A coastal research institute surveys harbour channels, treatment ponds and shallow creeks for depth and water quality. Today this takes a crewed launch, which cannot reach the shallow parts and stirs up what it measures. The survey group needs a small autonomous water monitoring boat that one person can carry to the bank. It follows parallel lines, turns at the end of each without running wide, logs and reports its readings, and can be driven by hand.

The institute's own workshop will build and repair the boats. It has a router, laser, lathe, mill, sheet former, printers and electronics bench, and buys in castings, mouldings, laminating, powder printing, sheet metal and coating.

The boat carries the group's instruments: an echo sounder with an M20 stem, two 22 mm probes and one 12 mm probe, up to 155 mm long. The probes need undisturbed water. Charging uses the group's 14.8 V chargers and M12 A-coded leads. Expect salt, silt, weed, strong sun and rough landings. Anyone alongside must be able to stop the drive by hand without losing the record, and it must not restart by itself.

| Need | Target |
|---|---|
| Boats a year | 5 |
| Length and width over everything | at most 1,500 × 500 mm |
| Mass without extra instruments | at most 12 kg |
| Extra instruments | 2 kg, in a case of 130 × 100 × 55 mm |
| Draught, fully loaded | at most 220 mm |
| Survey time at 1 m/s | 4 h |
| Knock on anything under water | 100 N |
| Hand leaning on the top | 100 N |
| Hull flooded, fully loaded | stays afloat |
| Cost with a share of tooling, without water instruments | about €4,000 |

## Design

**What the water asks for**

The loaded boat weighs up to 14 kg if I use the whole allowance. I aim for 10 kg plus the 2 kg of instruments. The loads that matter are the 100 N knock below the hull, the 100 N hand on top, and the propellers' own thrust. Weed and silt worry me more than force does.

A single hull is simplest to make, but it rolls, and a rolling echo sounder reads slant depths. Two bottoms 98 mm wide, centred 129 mm off the middle, have a waterplane stiffness of 2 × 98 × 129² = 3.3 million mm³. One bottom 196 mm wide has 196³/12 = 0.63 million. Two hulls are five times as stiff, and the tunnel between them gives the probes clean water. So it is a catamaran, 1,300 mm long and 400 mm in beam.

The mean waterplane is about 0.2 m², so 12 kg sinks it 12 l / 0.2 m² = 60 mm. I put the tunnel's roof at 76 mm. The holes in it, for the motor leads' glands and the probe sockets, are then 16 mm above still water. The glands' outer ends and the probe plugs hang about 5 mm into it, so both are IP68 types.

**Turning without a rudder**

One propeller and a rudder would need a servo and a moving seal, and could not turn the boat on the spot. Two fixed thrusters steer by unequal thrust. I place them 153 mm off the centreline, as far out as the flat bottoms allow: each foot's outer edge is at 169 mm, where the bilge curve starts. At an estimated 45 N each, one thruster alone gives 45 × 0.153 = 6.9 N m of yaw. With one ahead and one astern the boat turns on the spot.

A motor inside the hull would need a shaft seal, which silt destroys. I use a bought flooded outrunner with potted windings. The 76 mm propeller should take about 0.35 N m at 3,500 rpm. A 470 rpm/V motor gives 0.02 N m per ampere, so that is 17 A, and the 25 A limit gives 0.5 N m. Back-EMF at that speed is 3500/470 = 7.4 V of the 14.8 V available, so no gearing is needed.

The propeller's hub covers the rotor. Its shaft runs in two plastic bushes lubricated by the water. Going ahead, the rotor plate bears on the aft bush: 45 N over 75 mm² is 0.6 MPa, rubbing at about 1.5 m/s. That needs flowing water, so two 4 mm holes go through plate and hub. Going astern, a shaft collar bears on the front bush. The propellers are of opposite hand; every other thruster piece is the same on both sides.

A duct guards the blades, with 1.2 mm at the tips. It slides into a ring on a short strut and is held by three M3 screws, none facing the hull, so a thruster comes off without unbolting the strut, once its lead is freed.

A knock at the ring's lowest point acts 108 mm below the strut's neck. The neck is 20 × 28 mm with 4 mm corners, so 100 N fore and aft gives 10,800 / 1,750 = 6.2 MPa, low beside printed nylon's 45 MPa. A sideways knock pulls the two bolts on one side with 11,500 / 25 = 460 N together. The thin bottom should not take that at two points alone, so a 5 mm laminate plate, 108 × 78 mm, spreads it from bilge to bilge.

**Skins for five boats a year**

Injection tools are out at this volume. Hand-laid glass suits it, but three mouldings a boat, each laid up, cured and finished, eat the labour budget. I form lower shell, deck and hatch from ASA sheet in female tools that are cut once. ASA stands the sun. The tunnel sides get 5° of draft and the topsides flare 9.5°, so the shell releases.

The shell's wall is 2.5 mm, and it is thinnest in the deep, narrow bows. I fill these with poured foam, which backs the skin and ties deck to shell. The deck would otherwise sit on a 2.5 mm edge, so plywood sheer strips, a printed breasthook and a transom beam widen the bond all round. Plywood frames stiffen each hull and carry the hatch rim.

The small shaped pieces (struts, ducts, motor bases, trays, electronics box) are powder-printed PA12: no tooling, and easy to change. Most flat pieces are laser-cut or routed.

**Getting in, and not having to**

The hatch opening is 616 × 200 mm, which reaches the packs, power parts and electronics. A flat 3.5 mm lid across the 232 mm between its screw rows would sink about 11 mm under the hand (0.185·P·b²/(E·t³), E = 2,200 MPa), and the highest power leads would lie only 1.4 mm beneath it. The satellite receiver needs headroom anyway, so one dome, 418 mm long, covers both the receiver and most of the power tray, and that sinks roughly 0.4 mm. The part ahead of the dome stays flat, since only the instruments and the lower battery leads lie under it.

Twelve M4 screws, in inserts set in blind holes outside a sponge seal, keep water out but are slow to undo. So the daily controls and the charging point sit on a sealed panel in the aft deck: charging socket, main switch, stop and start. The stop opens the drive relay's coil circuit, with no processor in it. The logger stays on, and the drives stay dead until the stop is released and start is pressed.

**Power and wiring**

Two 14.8 V, 10 Ah packs lie low in the hulls and hold 296 Wh. Over 4 h that is 74 W. Electronics, instruments and relay coils take about 10 W, leaving 64 W. At 25% overall efficiency this covers 64 × 0.25 / 1 m/s = 16 N of drag. The two controllers draw at most 50 A together, under the 60 A main fuse.

Power parts stand on one tray under the opening. Autopilot, radios and logger sit in a closed box behind it, whose leads enter through split sponge seals. Each motor lead runs outside from the thruster's nose, through a clip on the bottom, to its gland.

**Probes**

The three probes lie in a pod on a swept fin under the tunnel, their axes 22 mm below the keels, ahead of the propellers. On land the boat stands on its forefeet and thruster rings, which leaves the probes about 40 mm off flat ground.

**Building it**

Frames, trays, backing plates and hull fittings go into the open shell. The deck is bonded on with its strips, and the bow foam is poured. Struts, thrusters, fin, switch panel, electronics and packs follow, and all of them can be replaced with the deck on. The packs go in through the opening and slide outboard and drop into their trays.

**Check against the brief**

- Length and width: met. About 1,310 mm over the drain plugs and 414 mm over the thruster rings, of 1,500 × 500 mm.
- Mass: estimated at 10 kg of 12, a one-person load; to be weighed.
- Extra instruments: met. The tray takes 150 × 110 mm, with 66 mm under the hatch, for 130 × 100 × 55 mm.
- Draught: 60 + 115 = 175 mm of 220 floating level; trim to be tested.
- Four hours at 1 m/s: to be tested, since drag is not measured; it must stay below 16 N.
- Turning at line ends: to be tested; thrust and propeller torque are estimates.
- Knock: to be tested. The strut's neck has margin by calculation, but the ring beside it is only 5 mm thick and leans on the duct inside it, and the bonded bottoms and tunnel roof are thin. All three must be worked out before release, rough landings included.
- Hand on top: met by calculation on the dome, not ahead of it. The dome over the power leads barely sinks. The flat part ahead of it gives up to about 11 mm by the sum above, but the instrument case with its strap leaves 66 − 55 − 1.4 = 10 mm there; the battery leads lie lower still. An angle bar like the aft one must stiffen it.
- Flooded: 8.4 l of foam lifts about 7.9 kg, against roughly 6 kg of packs, electronics, metal and instruments that sink. It floats by calculation, to be tested, and will hang stern down because most of the foam is forward.
- Stop by hand: not met, because it relies on one relay's contacts. If they weld, only the autopilot's disarming can stop the propellers without losing the record, so before release a second relay in series must open with the first, and releasing the stop or pressing start must do nothing unless both have opened. Two things have to be worked out: a start circuit that checks both relays and then holds them in, and a place for the second relay, as the power tray is full.
- 14.8 V supply and M12 charging lead: voltage and coding match; the group must still confirm that its leads have a pair for each pack.
- Sounder and probes: they fit, at M20, 22 and 12 mm; how undisturbed the probes' water is, is to be tested.
- Cost: not costed; it must be priced against €4,000 first. Sheet-formed shells, printing without tools, bought motors and common thruster parts serve it.
- Salt and weed: open. The bare aluminium rotor plates will corrode beside stainless steel and must be stainless too; clearing weed from the ducts has to be worked out.
- Lines, logging, reporting and hand driving: units fitted, software to be tested.

The model does not yet have the changes required before release: it still lacks the second relay in series with its interlock, the hatch's forward angle bar, stainless rotor plates and ring fenders.

Some weak spots stay open. The rings stand 7 mm outside the beam and will meet a quay first, so they need fenders. Silt will wear the bushes, so they are cheap and replaceable. Waves will slap a tunnel roof only 16 mm above the water; that load is still to be calculated. The controllers must shed their heat inside a closed hull, which needs a heat sum and a hot-day trial.

design.py (build123d, millimetres) builds the pieces and their assembly, and ends with product, the parts list, where each made piece names the folder of its shop programs. Its other words: bodies: what moves as one, the first standing still; joins: how the copies of a body hold; joints: a tree, each at 0 in the pose drawn; holds_by: the pair that keeps a setting, or hand, or load; cables: drawn only; order: each copy with the way it comes from, and how far; show: about six seconds of the product at work; in_place: wound, tied or threaded where it sits; yearly: how many are made in a year; spec: the ratings, loads, sizes and flows of such a product; drives: what moves each axis; tools: tool points with their payload; balances: it walks, flies, swims or balances. Part 1 of 3:

FILE: design.py
"""Autonomous water monitoring catamaran with two ducted thrusters.

Boat axes: X aft from the bow tips, Y to starboard, Z up from the flat bottoms.
Thruster axes: Z aft from the duct's mouth, Y up."""

import functools
import math

from build123d import *


# Lines of the hull
LENGTH, BEAM, DEPTH, WALL = 1300, 400, 134, 2.5
WIDEST_X, TIP_Y = 900, 96  # where the plan is widest; outer side of a bow tip
FLARE, TUNNEL_DRAFT = 9.5, 5
SHEER_FLAT, SHEER_FORE_R, SHEER_AFT_R, SHEER_FALL = (860, 1010), 10000, 600, 13.5
BOW_DROP, BOW_RUN = 16, 150  # the deck turns down to the tips
STEM_Z, STEM_R, FOREFOOT_RUN = 71, 12, 320  # the keel rises to the tips
TUNNEL_Y, TOE_IN, ROOF_Z, ROOF_RUN, ROOF_R = 80, 10, 76, 330, 10  # the roof stays clear of the laden waterline
NOTCH_X, NOTCH_R = 133, 14  # leading edge of the bridge between the bows
BILGE_R, TIP_BILGE_R = 10, 4.5
STERN_STEPS = [(1186, 0), (1198, 5), (1236, 9), (1246, 28), (1287, 32)]
TRANSOM_RAKE, STERN_R, CORNER_R, CORNER_INSIDE_R = 12, 6, 4, 2
STATIONS = [-6, 8, 25, 45, 70, 100, 135, 175, 220, 270, 330, 400, 480, 570, 660, 750, 840, 900, 960, 1010, 1060, 1110, 1150, 1180, 1210, 1240, 1270, 1300, 1330]
GLUE = 0.15

# Deck: x, height of the crown over the sheer, half width of its flat
CROWN = [(0, 0.4, 50), (150, 0.4, 58), (250, 5, 80), (345, 10, 102), (450, 10, 132), (650, 7, 138), (860, 5, 138), (1030, 5, 138), (1170, 12, 126), (1200, 12, 122), (1330, 12, 110)]
MARGIN, BLEND_R = 20, 8  # flat band along the sheer; blend at the foot of the coaming and of the dome
FLUTE_AT, FLUTE_ANGLE, FLUTE = (382, 112, 132), 33, (84, 24, 3)  # a hollow across each shoulder of the foredeck: its length, width and depth
COAMING_X, COAMING_Y, COAMING_Z, COAMING_R, COAMING_SLOPE, COAMING_EDGE_R = (440, 1114), 125, 146, 40, 55, 5
OPENING_X, OPENING_Y, OPENING_R = (466, 1082), 100, 20
RIM_T, RIM_INSET, RIM_HOLE_DEPTH = 10, 2.5, 8.8  # every hole takes the one length of hatch screw

# Hatch
SEAL_W, SEAL_T, SPACER_H, SPACER_D = 10, 6, 4, 12  # closed-cell sponge inside the ring of screws; spacers set its squeeze
HATCH_T = 3.5  # bears a hand on the dome
HATCH_X, HATCH_Y, HATCH_END_Y, HATCH_Z = (438, 1213), 133, 118, COAMING_Z + GLUE + SPACER_H + HATCH_T
TAIL_X, TAIL_R, TAIL_FALL = 1104, 200, 15  # the hatch rolls down over the aft deck
DOME_X, DOME_LENGTH, DOME_WIDTH, DOME_HEIGHT = 868, 418, 196, 52  # over the power leads and the satellite receiver
SEAMS_X, SEAM_LENGTH, SEAM_W, SEAM_DEPTH = (525, 590), 190, 2, 0.6
RAIL_X, RAIL_W, RAIL_H, RAIL_T, RAIL_PLAY = (490, 1189), 25, 15, 2, 0.6
BAR_W, BAR_T, BAR_LENGTH, BARS_X, BAR_SCREWS_Y = 20, 3, 232, (450, 1205), (-65, 65)
TAIL_BAR_H = 10  # the aft bar is an angle, with its lip standing up
RAIL_SCREWS_X, RAIL_SCREW_Y = [505 + k * 183 for k in range(4)], 116
GUIDE_X, GUIDE_LENGTH, GUIDE_PROUD = 833, 30, 10  # a stud on each side locates hatch and rail
AFT_SCREWS_X, AFT_SCREWS_Y = 1099, (-45, 45)  # hold the hatch down behind the dome

# Thrusters
THRUSTER_X, THRUSTER_Y, THRUSTER_Z = 1139, 153, -61
RING_D, RING_W, RING_LIP, RING_R, RING_PLAY = 108, 24, 2, 1.8, 0.3
RING_SCREW_ANGLES, RING_SCREW_Z = (0, 180, 270), 13
FOOT, FOOT_BOLT_PITCH, NECK = (56, 32, 6), (40, 18), (20, 28, 11)
DUCT_D, DUCT_LENGTH, DUCT_BORE, DUCT_EXIT_D = 97, 47, 78.4, 88
HUB_D, HUB_WALL = 40, 2.5
NOSE_Z, BASE_Z, TAIL_CONE_Z = (-41, -12), (-24, 6), (34, 72)
ARMS, ARM_ANGLE, ARM_W, ARM_ROOT_Z, ARM_TIP_R, ARM_TIP_Z = 4, 45, 8, (-8.5, 5.5), (36, 44), (3, 15)
ARM_SCREW_Z, NOSE_SCREW_R, NOSE_SCREW_GRIP = 9, 11.5, 4
PROP_D, BLADES, PROP_PITCH, BLADE_Z, PROP_HUB_Z = 76, 3, 76, 23, (7, 33)
BLADE = [(16, 19, 3.2), (25, 24, 2.6), (32, 28, 2.2), (39, 29, 2)]  # radius, chord, thickness
WEB_Z, TUBE_D, TUBE_PLAY, TUBE_END, SHOULDER_D = (-3, 0), 11, 0.1, 23, 13
BUSH_BORE, BUSH_D, BUSH_LENGTH, BUSH_FLANGE_D, BUSH_FLANGE_T = 5, 7, 5, 11, 1
STATOR_D, STATOR_Z, TEETH, WINDING = 28, (7, 21), 9, 2
ROTOR_D, ROTOR_BORE, ROTOR_Z, MAGNETS, AIR_GAP = 35, 32.5, (7, 28), 12, 0.4
END_FLOAT, PLATE_Z, PLATE_BOSS_D, PLATE_PLAY, PROP_SCREW_R = 0.1, (24.5, 29), 11, 0.06, 10
SHAFT_D, SHAFT_FRONT, SHAFT_SEAT_D, SEAT_PLAY, SHAFT_FLAT, FLAT_LENGTH = 4.97, -12, 4, 0.03, 0.5, 5
GROOVE_D, GROOVE_W, GROOVE_LAND = 3.2, 0.65, 1.3  # for DIN 6799 3.2
FLUSH_D = 4  # water flows through the rotor, cools the bushes and carries silt out
COLLAR_D, COLLAR_T, COLLAR_BORE = 10, 6, 13  # DIN 705 A 5, and the flooded bore that it turns in
LEAD_D, LEAD_START, LEAD_LEAN = 7, (10, -12), 30  # the motor's lead leaves the nose: y and z where it starts, and its lean forward
PHASE_D, PHASES_X = 2.4, (-2.5, 0, 2.5)  # the winding's tails, 2.5 mm2 each
SPLICE_R, SPLICE_FLOOR = (8, 16), 4.5  # the potted room of the splice, walled off from the collar
LEAD_CLIP_Y, LEAD_CLIP, LEAD_Z = 100, (14, 28, 9), -5.3

# On deck and transom
AERIAL_X, AERIAL_Y, AERIAL_LENGTH, AERIAL_COIL, SMA_D = 1236, 88, 280, (82, 112), 6.35
VENT_X, VENT_D = 1184, 20  # sheltered by the hatch's tail
PANEL_X, PANEL, PANEL_R, PANEL_LAND, PANEL_LAP, PANEL_GAP = 1251, (56, 144, 2), 12, 11, 8, 1.2  # let into the aft deck
PANEL_GASKET_T, PANEL_GASKET_SQUEEZED, PANEL_SCREW_PITCH = 3, 2, 48  # closed-cell sponge; the inserts stand proud of the rim and set its squeeze
CONTROLS = {"charge": (-48, 16), "main": (-16, 16), "stop": (20, 16), "start": (50, 12)}  # y on the panel, and thread
DRAIN_Y, DRAIN_Z, DRAIN_D, DRAIN_WING = 168, 54, 12, 26  # the boat is stood on its stern to drain

# Structure inside
PLY = 4
SHOULDER_PLAY = 2  # a wider bond line where the deck's shoulders curve
STRIP_X, STRIP_W, STRIP_DEPTH = (200, 1286), 14, WALL + 0.19
HOOK_X, BEAM_T, BEAM_FLOOR = (6, 152), 9, 72  # breasthook: its tips and its throat; beam along the transom
BULKHEAD_X, MID_FRAME_X, AFT_FRAME_X, FRAME_INNER_Y = 425, 720, 924, 100
LIMBER_Y, LIMBER_R, WINDOW, WINDOW_Z, WAY_AT, WAY_D = 128, 8, (62, 22), 29, (86, 93), 22  # ways through the frames for water and cables
POUR_AT, POUR_D = (100, 100), 25  # the bows are filled with foam through the bulkhead
SIDE_FOAM = [(102, 45), (176, 45), (189, 124), (102, 124)]
BACKING, BACKING_AT, DOUBLER, KEEPER = (108, 78, 5), (1129, 129), (22, 24), (54, 30, 6)
FLOOR_Z, BAY_Z, RIM_Z = WALL + GLUE, ROOF_Z + WALL + GLUE, COAMING_Z - WALL - GLUE - RIM_T

# Supply
PACK, PACK_X, PACK_Y = (170, 58, 38), 566, 118
TRAY_WALL, TRAY_FLOOR, TRAY_H, TRAY_PLAY = 2.4, 5, 18, 0.5
STRAP_W, STRAP_T, STRAP_SLOT, STRAPS_X, STRAP_BAR, LOOP_D = 16, 1.4, 2.2, (-45, 45), 14, 18
PAYLOAD, PAYLOAD_X, PAYLOAD_RIM, PAYLOAD_BARS = (150, 110), 578, 10, (-34, 34)
POWER_X, POWER_TRAY, BOSS_H, EAR_T = 727, (128, 192, 3), 8, 3
POWER_PARTS = {"fuse": (680, -62, 44), "combiner": (680, 0, 44), "bus": (680, 62, 44), "isolator": (724, -25, 56), "sensor": (724, 38, 30), "block": (774, -25, 56), "relay": (774, 38, 30)}  # x, y, length athwartships
CONTROLLER, CONTROLLER_X, CONTROLLER_Y, CONTROLLER_PLATE, CONTROLLER_EAR = (62, 32, 13), 746, 80, (88, 32, 5), 36

# Electronics box
BOX, BOX_X, BOX_WALL, BOX_FLANGE, PAD_D, PAD_H = (190, 124, 50), 907, 2.4, 6, 16, 8
BOX_EARS = [(side * (BOX[0] / 2 + 13), y) for side in (-1, 1) for y in (-52, 52)]
LID_SCREWS = [(x, side * (BOX[1] / 2 + 5)) for x in (-68, 0, 68) for side in (-1, 1)] + [(side * (BOX[0] / 2 + 5), 0) for side in (-1, 1)]  # outside the gasket
LID_T, GASKET_T, GASKET_SQUEEZED, POST_D = 4, 3, 2, 9
ENTRY, ENTRY_SQUEEZED, ENTRY_Z, ENTRY_PITCH, ENTRY_HOLES, SIGNAL_D = (92, 16, 6), 4, 35, 14, 6, 3.5
ENTRY_POCKET, ENTRY_HOLE_D = (91, 12), 3  # the pocket squeezes the two halves together by a quarter, round undersize holes
ENTRY_WINDOW, ENTRY_SCREW_Y, ENTRY_PLATE_T = (82, 8), 51.5, 3  # the window passes a lead's plug
BOARD, BOARD_AT, BOARD_HOLES, POST_H = (84, 52, 1.6), (40, 25), (76, 44), 6
SOCKETS = {"relay": (-35, -12), "supply": (-35, -1), "sounder": (-35, 11), "stop": (-22, -21), "autopilot": (21, -21), "probe 1": (32, -12), "probe 2": (32, 0), "probe 3": (32, 12)}
AUTOPILOT, AUTOPILOT_AT, DAMPER_T = (82, 50, 16), (-39, -27), 3
RADIO, RADIO_AT, RECEIVER, RECEIVER_AT = (57, 30, 13), (42, -40), (46, 27, 14), (-52, 28)
GPS_X, GPS_D, GPS_T, SHELF_H, SHELF_POST_D = 927, 54, 15, 26, 28
CLIPS_X, CLIP_Y, CLIP, CLIP_PITCH, CLIP_AXIS_Z, CHARGE_D = (1130, 1170), -28, (12, 32, 7.5), 7, 4.5, 5
CLIP_SLOT = (0.84, 1.1)  # the way into a clip's seat, in diameters of its lead: at the axis and at the mouth
CLIPPED = {"charge": CHARGE_D, "main": SIGNAL_D, "stop": SIGNAL_D, "aerial": SIGNAL_D}  # leads from the aft deck, port to starboard

# Sensors
SOUNDER_X, SOUNDER_Y, SOUNDER_STEM_D = 698, 138, 20
PROBES_X, PROBE_LENGTH, PROBE_Z, PROBE_PITCH, OPTICAL_D, THERMAL_D, PROBE_LEAD_D = 886, 145, -22, 27, 22, 12, 4  # in clear water under the keels
FIN_X, FIN_ROOT, FIN_TIP, FIN_FLANGE, FIN_BOSS = 866, (84, 16), (44, 10), (110, 76, 5), (30, 13, 13.5)  # sections as chord and thickness
POD, POD_WALL, CLAMP_GAP, CLAMP_BOLT_Y, CAP_SCREW_PITCH, CAP_SEAT = (56, 18), 3.5, 1, 26, (20, 22), 5.5
CLAMP_BACKING, O_RING, O_RING_GROOVE = (110, 120, 4), (10, 2), (2.6, 1.55)
GLAND_D, GLANDS_X, GLAND_Y, SOCKET_D, SOCKET_PITCH = 12, 1066, 46, 10, 20

# Fasteners: clearance holes, and brass inserts as diameter and length
CLEAR = {3: 3.4, 4: 4.5, 5: 5.5}
INSERT = {3: (4, 4), 4: (5, 6), 5: (6, 8)}
PANEL_INSERT = (INSERT[3][0], INSERT[3][1] + PANEL_GASKET_SQUEEZED)  # the switch panel seats on their ends
SUNK_M3, SUNK_BY = (6.72, 1.86), 0.3  # head of ISO 10642 M3, and how far it lies under the surface
PANEL_PLAY = 0.2  # glands, plugs and buttons in their holes
WASHER_T, WASHER_SQUEEZED = 1, 0.8  # sealing washers of the drains, the aerial and the vent

TRIM = 7.28  # the boat rests bow down, on its forefeet and thruster rings
SIDES = (-1, 1)
BASED, HUNG = (Align.CENTER, Align.CENTER, Align.MIN), (Align.CENTER, Align.CENTER, Align.MAX)


# ---------------------------------------------------------------- lines

def tan(degrees):
    return math.tan(math.radians(degrees))


def sin(degrees):
    return math.sin(math.radians(degrees))


def cos(degrees):
    return math.cos(math.radians(degrees))


def fade(x, run, power):
    """1 at x = 0, dying away to 0 at run."""
    return max(1 - x / run, 0) ** power


def fall(run, radius, angle):
    """The drop of a level line that rolls down through an angle and goes on straight."""
    rolled = min(max(run, 0), radius * sin(angle))
    return radius - math.sqrt(radius**2 - rolled**2) + max(run - rolled, 0) * tan(angle)


def fair(rows, column, x):
    """A column of a table at x, on a curve through its rows that never overshoots them."""
    rates = [(b[column] - a[column]) / (b[0] - a[0]) for a, b in zip(rows, rows[1:])]
    slopes = [rates[0], *(2 * p * q / (p + q) if p * q > 0 else 0 for p, q in zip(rates, rates[1:])), rates[-1]]
    k = min(max(sum(row[0] <= x for row in rows) - 1, 0), len(rows) - 2)
    step = rows[k + 1][0] - rows[k][0]
    t = (x - rows[k][0]) / step
    return (1 - t) ** 2 * ((1 + 2 * t) * rows[k][column] + t * step * slopes[k]) + t * t * ((3 - 2 * t) * rows[k + 1][column] + (t - 1) * step * slopes[k + 1])


def sheer_z(x):
    """Top of the deck at its edge."""
    return DEPTH - fall(SHEER_FLAT[0] - x, SHEER_FORE_R, 45) - fall(x - SHEER_FLAT[1], SHEER_AFT_R, SHEER_FALL) - BOW_DROP * fade(x, BOW_RUN, 3)


def keel_z(x):
    return STEM_Z * fade(x, FOREFOOT_RUN, 2.7)


def side_y(x, z):
    """Outside of the flared topsides."""
    ahead = max(WIDEST_X - x, 0)
    return BEAM / 2 - (BEAM / 2 - TIP_Y) * (ahead / WIDEST_X) ** 2 - (sheer_z(WIDEST_X - ahead) - z) * tan(FLARE)


def tunnel_y(x, z):
    return TUNNEL_Y + TOE_IN * fade(x, BOW_RUN, 2) - z * tan(TUNNEL_DRAFT)


def roof_z(x):
    """The tunnel's roof, which rises to meet the deck at the notch."""
    return ROOF_Z + (sheer_z(NOTCH_X) - WALL - ROOF_Z) * fade(x, ROOF_RUN, 3) / fade(NOTCH_X, ROOF_RUN, 3)


def transom_x(z):
    return STERN_STEPS[-1][0] + (z - STERN_STEPS[-1][1]) * tan(TRANSOM_RAKE)


def crown_z(x):
    return sheer_z(x) + fair(CROWN, 1, x)


def slope(line, x):
    return line(x + 0.5) - line(x - 0.5)


def under(line, x, depth):
    """Height of a line that runs parallel to another, a depth below it."""
    return line(x) - depth * math.hypot(1, slope(line, x))


def rounded(corners, radii):
    """The closed outline through the corners, each rounded to its radius."""
    rounds = []
    for before, corner, after, r in zip(corners[-1:] + corners, corners, corners[1:] + corners[:1], radii):
        a, b = (before - corner).normalized(), (after - corner).normalized()
        turn = 180 - a.get_angle(b)
        leg, handle = r * tan(turn / 2), r * tan(turn / 4) * 4 / 3
        rounds.append((corner + a * leg, corner + a * (leg - handle), corner + b * (leg - handle), corner + b * leg))
    edges = []
    for points, following, r in zip(rounds, rounds[1:] + rounds[:1], radii):
        edges += ([Edge.make_bezier(*points)] if r else []) + [Edge.make_line(points[-1], following[0])]
    return Wire(edges)


def hull_corners(x, inset):
    """Starboard corners (y, z) of the section at x, an inset within the skin: roof, keel, chine, and the side run on upward."""
    top = 320
    keel, roof = under(keel_z, x, -inset), under(roof_z, x, -inset)
    inner = lambda z: tunnel_y(x, z) + inset * math.hypot(1, tan(TUNNEL_DRAFT), slope(lambda s: tunnel_y(s, z), x))
    outer = lambda z: side_y(x, z) - inset * math.hypot(1, tan(FLARE), slope(lambda s: side_y(s, z), x))
    return [(inner(roof), roof), (inner(keel), keel), (outer(keel), keel), (outer(top + inset), top + inset)]


def hull_section(x, inset=0):
    half = hull_corners(x, inset)
    bilge = BILGE_R - (BILGE_R - TIP_BILGE_R) * fade(x, 2 * BOW_RUN, 2) - inset
    radii = [ROOF_R + inset, bilge, bilge, 0]
    return rounded([Vector(x, y, z) for y, z in half] + [Vector(x, -y, z) for y, z in half[::-1]], radii + radii[::-1])


def deck_section(x, depth=0):
    """All that lies under the deck at x: a flat margin, the side deck, a shoulder and the flat crown."""
    edge, crown, reach, floor = under(sheer_z, x, depth), under(crown_z, x, depth), BEAM / 2 + 40, -40 - depth
    flat, margin = fair(CROWN, 2, x), side_y(x, sheer_z(x)) - MARGIN
    shoulder = [(margin, edge), (margin + 0.7 * (flat - margin), edge + 0.35 * (crown - edge)), (flat + 0.2 * (margin - flat), crown), (flat, crown)]
    edges = [Edge.make_line((x, -flat, crown), (x, flat, crown)), Edge.make_line((x, -reach, floor), (x, reach, floor))]
    for side in (1, -1):
        edges += [Edge.make_bezier(*(Vector(x, side * y, z) for y, z in shoulder)), Edge.make_line((x, side * margin, edge), (x, side * reach, edge)), Edge.make_line((x, side * reach, edge), (x, side * reach, floor))]
    return Wire(edges)


@functools.cache
def hull_body(inset=0):
    """The solid within the hull's skin, or an inset inside it, open upward."""
    with BuildPart() as body:
        with BuildSketch(Plane.XZ):  # side view: stem, stepped stern and raked transom
            high, foot, step = 180 + 2 * inset, Vector(STERN_STEPS[0]), Vector(STERN_STEPS[1])
            below = foot - (step - foot) * 4
            Polygon((0, STEM_Z), (STEM_Z - below.Y, below.Y), (below.X, below.Y), *STERN_STEPS[1:], (transom_x(high), high), (0, high), align=None)
            fillet(vertices().filter_by(lambda v: 0 < v.Y < ROOF_Z), STERN_R)
            fillet(vertices().filter_by(lambda v: v.Y == STEM_Z), STEM_R)
            if inset:
                offset(amount=-inset)
        extrude(amount=BEAM, both=True)
        add(Solid.make_loft([hull_section(x, inset) for x in STATIONS]), mode=Mode.INTERSECT)
        fillet(body.edges(Select.NEW).filter_by(lambda edge: edge.center().Z < DEPTH), CORNER_INSIDE_R if inset else CORNER_R)
    return body.part


@functools.cache
def under_deck(depth=0):
    """The solid under the deck's top face, or a depth below it."""
    return Solid.make_loft([deck_section(x, depth) for x in STATIONS])


def coaming(inset=0):
    """The raised land that the hatch seals on."""
    with BuildPart() as plinth:
        for drop in (0, 30):
            grow = drop / tan(COAMING_SLOPE) - inset * tan(COAMING_SLOPE / 2)
            with BuildSketch(Plane.XY.offset(COAMING_Z - inset - drop)):
                with Locations((sum(COAMING_X) / 2, 0)):
                    RectangleRounded(COAMING_X[1] - COAMING_X[0] + 2 * grow, 2 * (COAMING_Y + grow), COAMING_R + grow)
        loft(ruled=True)
        fillet(plinth.faces().sort_by(Axis.Z)[-1].edges(), COAMING_EDGE_R - inset)
    return plinth.part


def sagitta_radius(chord, height):
    return (chord**2 / 4 + height**2) / (2 * height)


def flute(side, depth):
    """The spindle that hollows one shoulder of the foredeck."""
    (x, y, z), (length, width, deep) = FLUTE_AT, FLUTE
    along, across = sagitta_radius(length, deep), sagitta_radius(width, deep)
    half = math.sqrt((along + depth) ** 2 - (along - across + 10) ** 2)
    plane = Plane((x, side * y, z + across - deep), x_dir=(cos(FLUTE_ANGLE), side * sin(FLUTE_ANGLE), 0))
    with BuildPart() as spindle:
        with BuildSketch(plane):
            with BuildLine():
                ThreePointArc((-half, 10), (0, across + depth), (half, 10))
                Polyline((half, 10), (half, 0), (-half, 0), (-half, 10))
            make_face()
        revolve(axis=Axis(plane.origin, plane.x_dir))
    return spindle.part


@functools.cache
def deck_body(depth=0):
    """The solid under the deck and its coaming, or a depth below them."""
    with BuildPart() as body:
        add(under_deck(depth))
        add(coaming(depth))
        fillet(body.edges(Select.NEW), BLEND_R + depth)
        add([flute(side, depth) for side in SIDES], mode=Mode.SUBTRACT)
    return body.part


def opening(grow=0):
    with BuildSketch() as hole:
        with Locations((sum(OPENING_X) / 2, 0)):
            RectangleRounded(OPENING_X[1] - OPENING_X[0] + 2 * grow, 2 * (OPENING_Y + grow), OPENING_R + grow)
    return hole.sketch


def panel_opening():
    """The cut-out for the switch panel, from above."""
    with BuildSketch() as hole:
        with Locations((PANEL_X, 0)):
            RectangleRounded(PANEL[0] * cos(SHEER_FALL) + 2 * PANEL_GAP, PANEL[1] + 2 * PANEL_GAP, PANEL_R + PANEL_GAP)
    return hole.sketch


@functools.cache
def deck_plan():
    """The deck from above: round tips, the notch between them, the sheer and the transom."""
    rim = lambda x: sheer_z(x) - WALL / 2
    tip = (side_y(5, rim(5)) - tunnel_y(5, rim(5))) / 2
    stern, crown = transom_x(sheer_z(LENGTH)), transom_x(crown_z(LENGTH))
    with BuildSketch() as plan:
        with BuildLine():
            inner = Spline(*((x, tunnel_y(x, rim(x))) for x in (NOTCH_X, 100, 65, 35, tip)))
            outer = Spline(*((x, side_y(x, rim(x))) for x in (tip, *range(100, LENGTH - 50, 50), stern)))
            ThreePointArc(inner @ 1, (-1, ((inner @ 1).Y + (outer @ 0).Y) / 2), outer @ 0)
            flat = CROWN[-1][2]
            TangentArc((crown, flat), outer @ 1, tangent=(0, 1))  # the transom is raked, so it stands further aft under the crown
            Polyline((crown, flat), (crown, 0), (NOTCH_X, 0), inner @ 0)
        make_face()
        mirror(about=Plane.XZ)
        fillet(vertices().filter_by(lambda v: abs(v.X - NOTCH_X) < 0.01 and abs(v.Y) > 1), NOTCH_R)
        fillet(vertices().filter_by(lambda v: v.X > LENGTH - 50 and abs(v.Y) > flat + 1), 3)
    return plan.sketch


def hatch_z(x):
    return HATCH_Z - fall(x - TAIL_X, TAIL_R, TAIL_FALL)


def hatch_plan():
    """The hatch from above: parallel between the rails, drawn in at both ends."""
    with BuildSketch() as plan:
        half = [(HATCH_X[0], HATCH_END_Y), (RAIL_X[0], HATCH_Y), (RAIL_X[1] - 10, HATCH_Y), (HATCH_X[1], HATCH_END_Y + 3)]
        Polygon(*((x, -y) for x, y in half), *half[::-1], align=None)
        fillet(vertices(), 4)
    return plan.sketch


def hatch_body(depth=0):
    """The solid under the hatch's top face, or a depth below it."""
    fore, aft, floor = HATCH_X[0] - 20, HATCH_X[1] + 20, 60 - depth
    centre = Vector(TAIL_X, HATCH_Z - TAIL_R)
    rolled = centre + Vector(sin(TAIL_FALL), cos(TAIL_FALL)) * (TAIL_R - depth)
    with BuildPart() as body:
        with BuildSketch(Plane.XZ):
            with BuildLine():
                Polyline(rolled, (aft, rolled.Y - (aft - rolled.X) * tan(TAIL_FALL)), (aft, floor), (fore, floor), (fore, HATCH_Z - depth), (TAIL_X, HATCH_Z - depth))
                RadiusArc((TAIL_X, HATCH_Z - depth), rolled, TAIL_R - depth)
            make_face()
        extrude(amount=HATCH_Y + 20, both=True)
        add(dome(depth))
        fillet(body.edges(Select.NEW).group_by(Axis.Z)[-1], BLEND_R + depth)
    return body.part


def dome(depth):
    """A cap turned about a fore-and-aft axis below the hatch: an arc in side view and in section."""
    along, across = sagitta_radius(DOME_LENGTH, DOME_HEIGHT), sagitta_radius(DOME_WIDTH, DOME_HEIGHT)
    half = math.sqrt((along - depth) ** 2 - (along - across + 10) ** 2)
    with BuildPart() as cap:
        with BuildSketch(Plane.XY.offset(HATCH_Z + DOME_HEIGHT - across)):
            with BuildLine():
                ThreePointArc((DOME_X - half, -10), (DOME_X, depth - across), (DOME_X + half, -10))
                Polyline((DOME_X + half, -10), (DOME_X + half, 0), (DOME_X - half, 0), (DOME_X - half, -10))
            make_face()
        revolve(axis=Axis((0, 0, HATCH_Z + DOME_HEIGHT - across), (-1, 0, 0)), revolution_arc=180)
    return cap.part


def on_line(line, x, y):
    """The place on a fore-and-aft line whose z is square to it."""
    return Pos(x, y, line(x)) * Rot(0, -math.degrees(math.atan(slope(line, x))), 0)


# Places where something goes through a shell; z points to the outside
RAIL_SCREWS = [(x, side * RAIL_SCREW_Y) for side in SIDES for x in RAIL_SCREWS_X]
BAR_SCREWS, AFT_SCREWS = [(BARS_X[0], y) for y in BAR_SCREWS_Y], [(AFT_SCREWS_X, y) for y in AFT_SCREWS_Y]
GUIDES = [(GUIDE_X, side * RAIL_SCREW_Y) for side in SIDES]
HATCH_SCREWS = RAIL_SCREWS + BAR_SCREWS + AFT_SCREWS
RIM_HOLES, RAIL_HOLES_X = HATCH_SCREWS + GUIDES, sorted([*RAIL_SCREWS_X, GUIDE_X])
TAIL_SCREWS = [on_line(hatch_z, BARS_X[1], y) for y in BAR_SCREWS_Y]
AERIAL, VENT = on_line(crown_z, AERIAL_X, AERIAL_Y), on_line(crown_z, VENT_X, 0)
DOWN = Rot(180, 0, 0)
FOOT_Z = RING_W / 2 - RING_LIP
FOOT_BOLTS = [(a * FOOT_BOLT_PITCH[0] / 2, b * FOOT_BOLT_PITCH[1] / 2) for a in SIDES for b in SIDES]
FEET = [Pos(THRUSTER_X + FOOT_Z, side * THRUSTER_Y, 0) for side in SIDES]
STRUT_BOLTS = [foot * Pos(x, y) * DOWN for foot in FEET for x, y in FOOT_BOLTS]
CLAMP_BOLTS = [Pos(FIN_X, side * CLAMP_BOLT_Y, ROOF_Z) * DOWN for side in SIDES]
GLANDS = [Pos(GLANDS_X, side * GLAND_Y, ROOF_Z) * DOWN for side in SIDES]
PROBE_SOCKETS = [Pos(GLANDS_X, k * SOCKET_PITCH, ROOF_Z) * DOWN for k in (-1, 0, 1)]
DRAINS = [Pos(transom_x(DRAIN_Z), side * DRAIN_Y, DRAIN_Z) * Rot(0, 90 + TRANSOM_RAKE, 0) for side in SIDES]
SOUNDER = Pos(SOUNDER_X, SOUNDER_Y, 0) * DOWN
SHELL_HOLES = [(CLEAR[5], STRUT_BOLTS + CLAMP_BOLTS), (SOCKET_D + PANEL_PLAY, PROBE_SOCKETS), (GLAND_D + PANEL_PLAY, GLANDS), (DRAIN_D + PANEL_PLAY, DRAINS), (SOUNDER_STEM_D + PANEL_PLAY, [SOUNDER])]
DECK_HOLES = [(CLEAR[4], [Pos(x, y, COAMING_Z) for x, y in RIM_HOLES]), (SMA_D + 0.15, [AERIAL]), (VENT_D + PANEL_PLAY, [VENT])]
HATCH_HOLES = [(CLEAR[4], [Pos(x, y, HATCH_Z) for x, y in RIM_HOLES] + TAIL_SCREWS)]


# ---------------------------------------------------------------- shells

def through_wall(holes):
    for d, places in holes:
        with Locations(*places):
            Cylinder(d / 2, 4 * WALL, mode=Mode.SUBTRACT)


def make_lower_shell():
    """Both hulls and the tunnel between them."""
    with BuildPart() as shell:
        add(hull_body())
        add(under_deck(WALL + GLUE), mode=Mode.INTERSECT)
        add(hull_body(WALL), mode=Mode.SUBTRACT)
        through_wall(SHELL_HOLES)
    return shell.part


def make_deck():
    with BuildPart() as deck:
        add(deck_body())
        extrude(deck_plan(), amount=2 * DEPTH, mode=Mode.INTERSECT)
        add(deck_body(WALL), mode=Mode.SUBTRACT)
        extrude(opening(), amount=2 * DEPTH, mode=Mode.SUBTRACT)
        extrude(panel_opening(), amount=2 * DEPTH, mode=Mode.SUBTRACT)
        through_wall(DECK_HOLES)
    return deck.part


def make_hatch():
    with BuildPart() as hatch:
        add(hatch_body())
        add(hatch_body(HATCH_T), mode=Mode.SUBTRACT)
        extrude(hatch_plan(), amount=2 * DEPTH, mode=Mode.INTERSECT)
        with BuildSketch(Plane.XY.offset(HATCH_Z)):  # seams across the fore part
            with Locations(*((x, 0) for x in SEAMS_X)):
                SlotCenterToCenter(SEAM_LENGTH, SEAM_W, rotation=90)
        extrude(amount=-SEAM_DEPTH, mode=Mode.SUBTRACT)
        through_wall(HATCH_HOLES)
    return hatch.part


# ---------------------------------------------------------------- structure

def strip_edge(x):
    """Outer edge of a sheer strip, a bond line inside the topsides."""
    z = under(sheer_z, x, STRIP_DEPTH + PLY)
    return side_y(x, z) - (WALL + GLUE) * math.hypot(1, tan(FLARE), slope(lambda s: side_y(s, z), x))


def strip_line(depth):
    """Side view of a line along a sheer strip, a depth under the deck's top: its ends and the ends of its two arcs."""
    fore, aft = Vector(SHEER_FLAT[0], DEPTH - SHEER_FORE_R), Vector(SHEER_FLAT[1], DEPTH - SHEER_AFT_R)
    rise = math.degrees(math.asin((SHEER_FLAT[0] - STRIP_X[0]) / SHEER_FORE_R))
    rolled = aft + Vector(sin(SHEER_FALL), cos(SHEER_FALL)) * (SHEER_AFT_R - depth)
    run = (STRIP_X[1] - aft.X - SHEER_AFT_R * sin(SHEER_FALL)) / cos(SHEER_FALL)
    return [fore + Vector(-sin(rise), cos(rise)) * (SHEER_FORE_R - depth), Vector(fore.X, DEPTH - depth), Vector(aft.X, DEPTH - depth), rolled, rolled + Vector(cos(SHEER_FALL), -sin(SHEER_FALL)) * run]


def sheer_strip(side):
    """Widens the bond between the deck and the topsides."""
    top, bottom = strip_line(STRIP_DEPTH), strip_line(STRIP_DEPTH + PLY)
    stations = range(STRIP_X[0] - 20, STRIP_X[1] + 60, 60)
    with BuildPart() as strip:
        with BuildSketch(Plane.XZ):
            with BuildLine():
                for a, b, c, d, e in (top, bottom):
                    TangentArc(b, a, tangent=(-1, 0))
                    Line(b, c)
                    TangentArc(c, d, tangent=(1, 0))
                    Line(d, e)
                Line(top[0], bottom[0])
                Line(top[-1], bottom[-1])
            make_face()
        extrude(amount=BEAM, both=True)
        with BuildSketch():
            with BuildLine():
                outer, inner = (Spline(*((x, side * (strip_edge(x) - inset)) for x in stations)) for inset in (0, STRIP_W))
                Line(outer @ 0, inner @ 0)
                Line(outer @ 1, inner @ 1)
            make_face()
        extrude(amount=2 * DEPTH, both=True, mode=Mode.INTERSECT)
    return strip.part


def make_port_sheer_strip():
    return sheer_strip(-1)


def make_starboard_sheer_strip():
    return sheer_strip(1)


def make_breasthook():
    """Carries the sheer strips' wide bond on round both bow tips and the notch."""
    tip, throat = HOOK_X
    inner = lambda x: tunnel_y(x, under(sheer_z, x, STRIP_DEPTH + PLY)) + WALL + 2 * GLUE
    with BuildPart() as hook:
        with BuildSketch():
            with BuildLine():
                outside = Spline(*((x, strip_edge(x)) for x in (tip, 25, 50, 100, 150, STRIP_X[0])))
                inside = Spline(*((x, inner(x)) for x in (tip, 25, 50, 100, throat)))
                Line(outside @ 0, inside @ 0)
                Polyline(inside @ 1, (throat, 0), (STRIP_X[0], 0), outside @ 1)
            make_face()
            mirror(about=Plane.XZ)
        extrude(amount=2 * DEPTH, both=True)
        add(under_deck(WALL + GLUE), mode=Mode.INTERSECT)
        add(under_deck(STRIP_DEPTH + PLY), mode=Mode.SUBTRACT)
    return hook.part


BEAM_PLANE = Plane((transom_x(BEAM_FLOOR), 0, BEAM_FLOOR), x_dir=(0, 1, 0), z_dir=(cos(TRANSOM_RAKE), 0, -sin(TRANSOM_RAKE))).offset(-WALL - GLUE - BEAM_T)


def cut_through(solid, plane):
    """The section of a solid on a plane, laid flat."""
    return plane.to_local_coords((solid & Face.make_rect(2 * BEAM, 4 * DEPTH, plane)).face())


def make_transom_beam():
    """Widens the bond between the deck and the transom."""
    outlines = [cut_through(hull_body(WALL), BEAM_PLANE.offset(BEAM_T - 0.5)), cut_through(under_deck(WALL + GLUE), BEAM_PLANE.offset(BEAM_T))]
    with BuildPart() as beam:
        with BuildSketch():
            Rectangle(2 * (side_y(LENGTH, BEAM_FLOOR) - WALL - CORNER_INSIDE_R), DEPTH, align=(Align.CENTER, Align.MIN))
            add(Pos(0, WALL) * outlines[0], mode=Mode.INTERSECT)  # clear of the tunnel's roof
            add(outlines[1], mode=Mode.INTERSECT)
        extrude(amount=BEAM_T, dir=(0, 0, 1))
    return beam.part


def inside_section(x):
    """The room inside the shells at x, laid flat (x is the boat's y), with notches for the sheer strips."""
    flat = lambda wire: Face(Plane.YZ.offset(x).to_local_coords(wire))
    with BuildSketch() as section:
        add(flat(hull_section(x, WALL + GLUE)))
        for side in SIDES:
            add(Pos(side * SHOULDER_PLAY, 0) * flat(deck_section(x, WALL + GLUE)), mode=Mode.INTERSECT)
        with Locations(*((side * strip_edge(x), under(sheer_z, x, STRIP_DEPTH + PLY + GLUE)) for side in SIDES)):
            Rectangle(2 * STRIP_W + 0.6, 3 * PLY, align=(Align.CENTER, Align.MIN), mode=Mode.SUBTRACT)
    return section.sketch


def make_bow_bulkhead():
    with BuildPart() as bulkhead:
        with BuildSketch():
            add(inside_section(BULKHEAD_X))
            add([cut_through(flute(side, WALL + SHOULDER_PLAY), Plane.YZ.offset(BULKHEAD_X)) for side in SIDES], mode=Mode.SUBTRACT)
            with Locations(*((side * POUR_AT[0], POUR_AT[1]) for side in SIDES)):
                Circle(POUR_D / 2, mode=Mode.SUBTRACT)
        extrude(amount=PLY, dir=(0, 0, 1))
    return bulkhead.part


def side_frame(x, knee, ways=()):
    """Stiffens one hull and carries the hatch rim; bilge water runs aft through the limber hole."""
    with BuildPart() as frame:
        with BuildSketch():
            add(inside_section(x))
            Polygon((0, -1), (BEAM, -1), (BEAM, 2 * DEPTH), (FRAME_INNER_Y, 2 * DEPTH), *knee, (0, knee[-1][1]), align=None, mode=Mode.INTERSECT)
            with Locations((0, RIM_Z - GLUE)):  # seat of the hatch rim
                Rectangle(2 * COAMING_Y, RIM_T, align=(Align.CENTER, Align.MIN), mode=Mode.SUBTRACT)
            with Locations((LIMBER_Y, WINDOW_Z)):
                SlotOverall(*WINDOW, mode=Mode.SUBTRACT)
            for centre, r in (((LIMBER_Y, FLOOR_Z), LIMBER_R), *ways):
                with Locations(centre):
                    Circle(r, mode=Mode.SUBTRACT)
        extrude(amount=PLY, dir=(0, 0, 1))
    return frame.part


KNEE_Z = ROOF_Z - ROOF_R - 2


def make_mid_frame():
    return side_frame(MID_FRAME_X, [(FRAME_INNER_Y, KNEE_Z + 16), (FRAME_INNER_Y - 16, KNEE_Z)])


def make_aft_frame():
    """Its taller knee carries the leads that pass the electronics box."""
    y, z = WAY_AT[0] - WAY_D / 2 - 6, WAY_AT[1] + WAY_D / 2 + 6
    return side_frame(AFT_FRAME_X, [(FRAME_INNER_Y, z), (y, z), (y, KNEE_Z)], [(WAY_AT, WAY_D / 2)])


SIDE_FOAM_LENGTH = AFT_FRAME_X - MID_FRAME_X - PLY


def make_bow_foam():
    """Fills the bows: it backs their skin where the sheet is drawn thinnest, ties deck to shell, and leaves no room for water."""
    with BuildPart() as foam:
        with BuildSketch():  # up to the deck between the sheer strips
            half = [(x, strip_edge(x) - STRIP_W - 1) for x in (STRIP_X[0] + 1, BULKHEAD_X + PLY)]
            Polygon(*((x, -y) for x, y in half), *half[::-1], align=None)
        extrude(amount=2 * DEPTH)
        add(deck_body(WALL), mode=Mode.INTERSECT)
        add(under_deck(STRIP_DEPTH + PLY + GLUE))
        Box(BULKHEAD_X, BEAM, 4 * DEPTH, align=(Align.MIN, Align.CENTER, Align.CENTER), mode=Mode.INTERSECT)
        add(hull_body(WALL), mode=Mode.INTERSECT)
        with BuildSketch(Plane.YZ.offset(BULKHEAD_X)):  # trimmed flush in the pouring holes
            with Locations(*((side * POUR_AT[0], POUR_AT[1]) for side in SIDES)):
                Circle(POUR_D / 2)
        extrude(amount=PLY)
    return foam.part


def make_side_float():
    with BuildPart() as block:
        with BuildSketch():
            Polygon(*SIDE_FOAM, align=None)
        extrude(amount=SIDE_FOAM_LENGTH)
    return block.part


BACKING_HOLES = [(THRUSTER_X + FOOT_Z + x - BACKING_AT[0], THRUSTER_Y + y - BACKING_AT[1]) for x, y in FOOT_BOLTS]
CLAMP_BACKING_HOLES = [(0, side * CLAMP_BOLT_Y) for side in SIDES]


def backing(size, holes):
    with BuildPart() as plate:
        with BuildSketch():
            RectangleRounded(*size[:2], 6)
            with Locations(*holes):
                Circle(CLEAR[5] / 2, mode=Mode.SUBTRACT)
        extrude(amount=size[2])
    return plate.part


def make_backing_plate():
    """Carries a strut's loads out to both bilges."""
    return backing(BACKING, BACKING_HOLES)


def make_nut_keeper():
    """Keeps a strut's four blind nuts from turning; its pockets are filled with epoxy, which shuts the bolt holes off from the hull."""
    with BuildPart() as keeper:
        with BuildSketch():
            RectangleRounded(*KEEPER[:2], 5)
            with Locations(*FOOT_BOLTS):
                RegularPolygon(8 / 2 + GLUE, 6, major_radius=False, mode=Mode.SUBTRACT)  # DIN 1587 M5
        extrude(amount=KEEPER[2])
    return keeper.part


def make_clamp_backing():
    return backing(CLAMP_BACKING, CLAMP_BACKING_HOLES)


def make_transom_doubler():
    with BuildPart() as doubler:
        with BuildSketch():
            RectangleRounded(*DOUBLER, 4)
            Circle((DRAIN_D + PANEL_PLAY) / 2, mode=Mode.SUBTRACT)
        extrude(amount=PLY)
    return doubler.part


def make_hatch_rim():
    """Stiffens the coaming; its holes are blind, so no screw leads water in."""
    with BuildPart() as rim:
        with BuildSketch():
            with Locations((sum(COAMING_X) / 2, 0)):
                RectangleRounded(COAMING_X[1] - COAMING_X[0] - 2 * RIM_INSET, 2 * (COAMING_Y - RIM_INSET), COAMING_R - RIM_INSET)
            add(opening(), mode=Mode.SUBTRACT)
        extrude(amount=RIM_T)
        with Locations(*((x, y, RIM_T) for x, y in RIM_HOLES)):
            Hole(INSERT[4][0] / 2, RIM_HOLE_DEPTH)
    return rim.part


def make_hatch_seal():
    with BuildPart() as seal:
        with BuildSketch():
            add(opening(SEAL_W))
            add(opening(), mode=Mode.SUBTRACT)
        extrude(amount=SEAL_T)
    return seal.part


# ---------------------------------------------------------------- switch panel

PANEL_SCREWS = [(side * (PANEL[0] - PANEL_LAND) / 2, k * PANEL_SCREW_PITCH) for side in SIDES for k in (-1, 0, 1)] + [(0, side * (PANEL[1] - PANEL_LAND) / 2) for side in SIDES]


def panel_land(grow=0):
    """The band that the panel seals on."""
    with BuildSketch() as land:
        RectangleRounded(PANEL[0] + 2 * grow, PANEL[1] + 2 * grow, PANEL_R + grow)
        RectangleRounded(PANEL[0] - 2 * PANEL_LAND, PANEL[1] - 2 * PANEL_LAND, 6, mode=Mode.SUBTRACT)
    return land.sketch


def make_panel_rim():
    """Bonded under the deck's cut-out; its holes are blind."""
    with BuildPart() as rim:
        extrude(panel_land(PANEL_LAP), amount=RIM_T)
        with Locations(*((x, y, RIM_T) for x, y in PANEL_SCREWS)):
            Hole(INSERT[3][0] / 2, RIM_HOLE_DEPTH)
    return rim.part


def make_panel_gasket():
    with BuildPart() as gasket:
        with BuildSketch():
            add(panel_land())
            with Locations(*PANEL_SCREWS):
                Circle(PANEL_INSERT[0] / 2, mode=Mode.SUBTRACT)
        extrude(amount=PANEL_GASKET_T)
    return gasket.part


def make_switch_panel():
    """Carries all that is worked with the hatch shut, and lifts out with it for repair."""
    with BuildPart() as panel:
        with BuildSketch():
            RectangleRounded(*PANEL[:2], PANEL_R)
            with Locations(*PANEL_SCREWS):
                Circle(CLEAR[3] / 2, mode=Mode.SUBTRACT)
            for y, d in CONTROLS.values():
                with Locations((0, y)):
                    Circle((d + PANEL_PLAY) / 2, mode=Mode.SUBTRACT)
        extrude(amount=PANEL[2])
    return panel.part


# ---------------------------------------------------------------- hatch fittings

def rail_path():
    """Heel of a side rail in side view: level, then rolled with the hatch."""
    radius, centre = TAIL_R + RAIL_T, Vector(TAIL_X, 0, HATCH_Z - TAIL_R)
    rolled = centre + Vector(sin(TAIL_FALL), 0, cos(TAIL_FALL)) * radius
    end = rolled + Vector(1, 0, -tan(TAIL_FALL)) * (RAIL_X[1] - rolled.X)
    return Vector(RAIL_X[0], 0, HATCH_Z + RAIL_T), centre + Vector(0, 0, radius), rolled, end


RAIL_SECTION = [(0, 0), (-RAIL_W, 0), (-RAIL_W, -RAIL_T), (-RAIL_T, -RAIL_T), (-RAIL_T, -RAIL_H), (0, -RAIL_H)]
RAIL_HEEL_Y = HATCH_Y + RAIL_PLAY + RAIL_T


def side_rail(side):
    start, level, rolled, end = rail_path()
    with BuildPart() as rail:
        with BuildLine() as path:
            Line(start, level)
            TangentArc(level, rolled, tangent=(1, 0, 0))
            Line(rolled, end)
        with BuildSketch(Plane.YZ.offset(start.X)):
            Polygon(*[(side * (RAIL_HEEL_Y + y), start.Z + z) for y, z in RAIL_SECTION][::side], align=None)
        sweep(path=path.wire())
        with Locations(*((x, side * RAIL_SCREW_Y, start.Z) for x in RAIL_HOLES_X)):
            Hole(CLEAR[4] / 2)
    return rail.part


def make_port_rail():
    return side_rail(-1)


def make_starboard_rail():
    return side_rail(1)


def make_cross_bar():
    with BuildPart() as bar:
        Box(BAR_W, BAR_LENGTH, BAR_T, align=BASED)
        with Locations(*((0, y, BAR_T) for y in BAR_SCREWS_Y)):
            Hole(CLEAR[4] / 2)
    return bar.part


TAIL_BAR_SECTION = [(-BAR_W / 2, 0), (BAR_W / 2, 0), (BAR_W / 2, TAIL_BAR_H), (BAR_W / 2 - RAIL_T, TAIL_BAR_H), (BAR_W / 2 - RAIL_T, RAIL_T), (-BAR_W / 2, RAIL_T)]


def make_tail_bar():
    with BuildPart() as bar:
        with BuildSketch(Plane.XZ):
            Polygon(*TAIL_BAR_SECTION, align=None)
        extrude(amount=BAR_LENGTH / 2, both=True)
        with Locations(*((0, y, RAIL_T) for y in BAR_SCREWS_Y)):
            Hole(CLEAR[4] / 2)
    return bar.part


# ---------------------------------------------------------------- thruster

def foil(plane, chord, thickness):
    """A round-nosed section on a plane, its chord along the plane's x."""
    points = [(0.5, 0.45 / thickness), (0.2, 0.42), (-0.15, 0.5), (-0.42, 0.3), (-0.5, 0)]
    points += [(u, -v) for u, v in points[-2::-1]]
    points = [plane.from_local_coords((u * chord, v * thickness, 0)) for u, v in points]
    return Face(Wire([Edge.make_spline(points), Edge.make_line(points[-1], points[0])]))


def radial(angle, r, z):
    """The plane that faces outward at a radius, with its x aft."""
    return Plane((r * cos(angle), r * sin(angle), z), x_dir=(0, 0, 1), z_dir=(cos(angle), sin(angle), 0))


ARM_ANGLES = [ARM_ANGLE + k * 360 / ARMS for k in range(ARMS)]
PHASE_Y = LEAD_START[0]
RING_SCREW_R, DUCT_SCREW_R = RING_D / 2 - SUNK_BY, DUCT_D / 2 - SUNK_BY
COLLAR_Z = WEB_Z[0] - BUSH_FLANGE_T - END_FLOAT - COLLAR_T
BOSS_Z = TUBE_END + BUSH_FLANGE_T + END_FLOAT
SHAFT_END = PLATE_Z[1] + GROOVE_W + GROOVE_LAND
STATOR_SEAT_D = TUBE_D - TUBE_PLAY
NOSE_SEAT_Z = BASE_Z[0] - NOSE_SCREW_GRIP
PROP_SCREW_Z = PROP_HUB_Z[1] - SUNK_BY
FLUSH_HOLES = [(0, side * PROP_SCREW_R) for side in SIDES]
LEAD_WAY = Plane((0, *LEAD_START), z_dir=(0, cos(LEAD_LEAN), -sin(LEAD_LEAN)))


def make_strut():
    """The ring round the duct, with the foot that is bolted under the hull."""
    bore, top = DUCT_D / 2 + RING_PLAY, -THRUSTER_Z
    with BuildPart() as strut:
        with BuildSketch(Plane.XZ):
            Polygon((bore - 3, -RING_LIP), (RING_D / 2, -RING_LIP), (RING_D / 2, RING_W - RING_LIP), (bore + 0.8, RING_W - RING_LIP), (bore, RING_W - RING_LIP - 0.8), (bore, 0), (bore - 3, 0), align=None)
            fillet(vertices().group_by(Axis.X)[-1], RING_R)
        revolve(axis=Axis.Z)
        sole = Plane((0, top, FOOT_Z), x_dir=(0, 0, 1), z_dir=(0, -1, 0))
        for (length, width, height), corner in ((FOOT, 7), (NECK, 4)):
            with BuildSketch(sole):
                RectangleRounded(length, width, corner)
            extrude(amount=height)
        with BuildSketch(sole):
            with Locations(*FOOT_BOLTS):
                Circle(CLEAR[5] / 2)
        extrude(amount=FOOT[2], mode=Mode.SUBTRACT)
        with Locations(*(radial(angle, RING_SCREW_R, RING_SCREW_Z) for angle in RING_SCREW_ANGLES)):
            sunk_hole(8)
    return strut.part


def sunk_hole(depth):
    """Hole for an ISO 10642 M3 whose head lies just under the surface."""
    Cylinder(SUNK_M3[0] / 2, 2, align=BASED, mode=Mode.SUBTRACT)
    Cone(CLEAR[3] / 2, SUNK_M3[0] / 2, (SUNK_M3[0] - CLEAR[3]) / 2, align=HUNG, mode=Mode.SUBTRACT)
    Cylinder(CLEAR[3] / 2, depth, align=HUNG, mode=Mode.SUBTRACT)


def make_duct():
    outer, inner = DUCT_D / 2, DUCT_BORE / 2
    cone, tip = TAIL_CONE_Z
    with BuildPart() as duct:
        with BuildSketch(Plane.XZ):  # the nozzle
            with BuildLine():
                Polyline((outer - 3.5, 0), (outer - 0.6, 0), (outer, 0.6), (outer, RING_W))
                TangentArc((outer, RING_W), (DUCT_EXIT_D / 2, DUCT_LENGTH - 1), tangent=(0, 1))
                ThreePointArc((DUCT_EXIT_D / 2, DUCT_LENGTH - 1), (DUCT_EXIT_D / 2 - 1.2, DUCT_LENGTH), (DUCT_EXIT_D / 2 - 2.4, DUCT_LENGTH - 1))
                TangentArc((inner, cone), (DUCT_EXIT_D / 2 - 2.4, DUCT_LENGTH - 1), tangent=(0, 1))
                Line((inner, cone), (inner, 11))
                TangentArc((inner, 11), (outer - 3.5, 0), tangent=(0, -1))
            make_face()
        revolve(axis=Axis.Z)
        for angle in ARM_ANGLES:  # vanes that carry the tail cone
            loft([foil(radial(angle + 45, HUB_D / 2 - 2, cone + 7), 12, 3), foil(radial(angle + 45, inner + 2, cone + 5), 10, 3)])
        with BuildSketch(Plane.XZ):  # the hollow tail cone
            with BuildLine():
                for r, end in ((HUB_D / 2, tip), (HUB_D / 2 - HUB_WALL, tip - 3)):
                    Line((r, cone), (r, cone + 8))
                    Bezier((r, cone + 8), (r, cone + 20), (0.35 * r, end), (0, end))
                Line((0, tip), (0, tip - 3))
                Line((HUB_D / 2, cone), (HUB_D / 2 - HUB_WALL, cone))
            make_face()
        revolve(axis=Axis.Z)
        for angle in ARM_ANGLES:  # recesses for the arms of the base
            with Locations(radial(angle, ARM_TIP_R[1] + 0.2, ARM_TIP_Z[1])):
                Box(2 * ARM_TIP_Z[1], ARM_W + 0.6, 10, align=(Align.MAX, Align.CENTER, Align.MAX), mode=Mode.SUBTRACT)
            with Locations(radial(angle, DUCT_SCREW_R, ARM_SCREW_Z)):
                sunk_hole(8)
        with Locations(*(radial(angle, outer, RING_SCREW_Z) for angle in RING_SCREW_ANGLES)):  # none of the ring's screws faces the hull
            Hole(INSERT[3][0] / 2, 6.5)
    return duct.part


def nose_form():
    """The rounded nose, from its tip to the web; the nose cone and the motor base share it."""
    (tip, full), hub = NOSE_Z, HUB_D / 2
    with BuildPart() as nose:
        with BuildSketch(Plane.XZ):
            with BuildLine():
                Polyline((0, tip), (0, WEB_Z[0]), (hub, WEB_Z[0]), (hub, full))
                Bezier((hub, full), (hub, full - 16), (hub / 2, tip), (0, tip))
            make_face()
        revolve(axis=Axis.Z)
    return nose.part

def splice_room():
    with BuildPart() as room:
        with BuildSketch(Plane.XY.offset(BASE_Z[0])):
            Circle(SPLICE_R[1])
            Circle(SPLICE_R[0], mode=Mode.SUBTRACT)
            with Locations((0, SPLICE_FLOOR)):
                Rectangle(HUB_D, HUB_D, align=(Align.CENTER, Align.MIN), mode=Mode.INTERSECT)
        extrude(amount=WEB_Z[0] - BASE_Z[0])
    return room.part


def make_motor_base():
    hub, (front, back) = HUB_D / 2, BASE_Z
    with BuildPart() as base:
        add(nose_form())
        split(bisect_by=Plane.XY.offset(front))
        with BuildSketch(Plane.XZ):  # hub, web and bearing tube
            Polygon((hub, WEB_Z[0]), (hub, back), (hub - HUB_WALL, back), (hub - HUB_WALL, WEB_Z[1]), (SHOULDER_D / 2, WEB_Z[1]), (SHOULDER_D / 2, STATOR_Z[0]), (STATOR_SEAT_D / 2, STATOR_Z[0]), (STATOR_SEAT_D / 2, TUBE_END - 0.4), (STATOR_SEAT_D / 2 - 0.4, TUBE_END), (0, TUBE_END), (0, WEB_Z[0]), align=None)
        revolve(axis=Axis.Z)
        for angle in ARM_ANGLES:
            loft([foil(radial(angle, hub - 2, sum(ARM_ROOT_Z) / 2), ARM_ROOT_Z[1] - ARM_ROOT_Z[0], 5), foil(radial(angle, ARM_TIP_R[0] + 1, ARM_SCREW_Z), 11, 5)])
            with Locations(radial(angle, ARM_TIP_R[1], ARM_SCREW_Z)):
                Box(ARM_TIP_Z[1] - ARM_TIP_Z[0], ARM_W, ARM_TIP_R[1] - ARM_TIP_R[0], align=HUNG)
        with Locations((0, 0, front)):
            Cylinder(COLLAR_BORE / 2, WEB_Z[0] - front, align=BASED, mode=Mode.SUBTRACT)
        with Locations(Plane.XY.offset(TUBE_END), Plane.YX.offset(-WEB_Z[0])):  # one bore, reamed H7, seats both bushes
            CounterSinkHole(BUSH_D / 2, BUSH_D / 2 + 0.3, TUBE_END, 90)
        with Locations(*((side * NOSE_SCREW_R, 0, front) for side in SIDES)):  # for the nose cone's screws
            Cylinder(INSERT[3][0] / 2, 7, align=BASED, mode=Mode.SUBTRACT)
        add(splice_room(), mode=Mode.SUBTRACT)
        with Locations(LEAD_WAY.offset(1)):
            Cylinder(LEAD_D / 2 + 0.2, hub, align=BASED, mode=Mode.SUBTRACT)
        with BuildSketch(Plane.XY.offset(WEB_Z[1])):  # way of the phase wires
            with Locations((0, PHASE_Y)):
                SlotCenterToCenter(PHASES_X[-1] - PHASES_X[0], PHASE_D + 0.4)
        extrude(amount=WEB_Z[0], mode=Mode.SUBTRACT)
        with Locations(radial(270, hub + 1, COLLAR_Z + COLLAR_T / 2)):  # a key reaches the collar's set screw, and water the front bush
            Cylinder(FLUSH_D / 2, hub, align=HUNG, mode=Mode.SUBTRACT)
        with Locations(*(radial(angle, ARM_TIP_R[1], ARM_SCREW_Z) for angle in ARM_ANGLES)):
            Hole(INSERT[3][0] / 2, 7)
    return base.part


def make_splice_potting():
    """Buries the three joints and the end of the lead's sheath, and takes the lead's pull."""
    with BuildPart() as resin:
        add(splice_room())
        with Locations(LEAD_WAY):
            Cylinder(LEAD_D / 2, HUB_D, align=BASED, mode=Mode.SUBTRACT)
        with Locations(*((x, *LEAD_START) for x in PHASES_X)):
            Cylinder(PHASE_D / 2, HUB_D, align=BASED, mode=Mode.SUBTRACT)
    return resin.part


def make_nose_cone():
    with BuildPart() as nose:
        add(nose_form())
        split(bisect_by=Plane.XY.offset(BASE_Z[0]), keep=Keep.BOTTOM)
        with Locations(*((side * NOSE_SCREW_R, 0, NOSE_SEAT_Z) for side in SIDES)):
            Cylinder(3.1, HUB_D, align=HUNG, mode=Mode.SUBTRACT)
            Cylinder(CLEAR[3] / 2, HUB_D, align=BASED, mode=Mode.SUBTRACT)
        with Locations((0, 0, BASE_Z[0])):  # pilot in the collar's bore
            Cylinder(COLLAR_BORE / 2 - 0.2, 3, align=BASED)
        chamfer(nose.edges().sort_by(Axis.Z)[-1], 0.5)
    return nose.part


def propeller(hand):
    """Three blades of even pitch on a hub that covers the rotor; hand is 1 for right, -1 for left."""
    front, back = PROP_HUB_Z
    with BuildPart() as prop:
        for k in range(BLADES):
            twist = lambda r: Rot(0, 0, -hand * math.degrees(math.atan2(2 * math.pi * r, PROP_PITCH)))
            loft([foil(Plane(radial(k * 360 / BLADES, r, BLADE_Z).location * twist(r)), chord, thickness) for r, chord, thickness in BLADE])
        with Locations((0, 0, front)):
            Cylinder(PROP_D / 2, back - front, align=BASED, mode=Mode.INTERSECT)
            Cylinder(HUB_D / 2, back - front, align=BASED)
            Cylinder(ROTOR_D / 2 + 0.3, PLATE_Z[1] - front, align=BASED, mode=Mode.SUBTRACT)
            Cone(ROTOR_D / 2 + 0.8, ROTOR_D / 2 + 0.3, 0.5, align=BASED, mode=Mode.SUBTRACT)
            Cylinder(4, SHAFT_END + 0.4 - front, align=BASED, mode=Mode.SUBTRACT)  # shuts the shaft's clip in
        with Locations(*((side * PROP_SCREW_R, 0, PROP_SCREW_Z) for side in SIDES)):
            sunk_hole(5)
        with Locations(*((x, y, back) for x, y in FLUSH_HOLES)):
            Hole(FLUSH_D / 2, 5)
    return prop.part


def make_port_propeller():
    return propeller(-1)


def make_starboard_propeller():
    return propeller(1)


def make_rotor_plate():
    """Closes the rotor ring, and carries the shaft and the propeller."""
    front, back = PLATE_Z
    seat = (ROTOR_BORE - PLATE_PLAY) / 2
    with BuildPart() as plate:
        with BuildSketch(Plane.XZ):
            Polygon((0, BOSS_Z), (PLATE_BOSS_D / 2, BOSS_Z), (PLATE_BOSS_D / 2, front), (seat - 0.4, front), (seat, front + 0.4), (seat, ROTOR_Z[1]), (ROTOR_D / 2, ROTOR_Z[1]), (ROTOR_D / 2, back), (0, back), align=None)
        revolve(axis=Axis.Z)
        with Locations((0, 0, back)):
            Hole(SHAFT_SEAT_D / 2)
        with Locations(*((side * PROP_SCREW_R, 0, back) for side in SIDES)):
            Hole(3 / 2)  # M3
        with Locations(*((x, y, back) for x, y in FLUSH_HOLES)):
            Hole(FLUSH_D / 2)
    return plate.part


def make_shaft():
    """Bonded in the rotor plate, between its shoulder and a clip that takes the thrust astern."""
    r, seat, groove, end = SHAFT_D / 2, (SHAFT_SEAT_D - SEAT_PLAY) / 2, PLATE_Z[1], SHAFT_END
    with BuildPart() as shaft:
        with BuildSketch(Plane.XZ):
            Polygon((0, SHAFT_FRONT), (r - 0.4, SHAFT_FRONT), (r, SHAFT_FRONT + 0.4), (r, BOSS_Z), (seat, BOSS_Z), (seat, groove), (GROOVE_D / 2, groove), (GROOVE_D / 2, groove + GROOVE_W), (seat, groove + GROOVE_W), (seat, end - 0.4), (seat - 0.4, end), (0, end), align=None)
        revolve(axis=Axis.Z)
        with Locations(radial(270, r - SHAFT_FLAT, COLLAR_Z + COLLAR_T / 2)):  # flat for the set screw
            Box(FLAT_LENGTH, SHAFT_D, SHAFT_D, align=BASED, mode=Mode.SUBTRACT)
    return shaft.part


def make_collar():  # DIN 705 A 5
    with BuildPart() as collar:
        Cylinder(COLLAR_D / 2, COLLAR_T, align=BASED)
        chamfer(collar.edges().filter_by(GeomType.CIRCLE), 0.4)
        with Locations((0, 0, COLLAR_T)):
            Hole(BUSH_BORE / 2)
        with Locations(radial(270, COLLAR_D / 2, COLLAR_T / 2)):
            Hole(3 / 2, COLLAR_D / 2)  # M3
    return collar.part
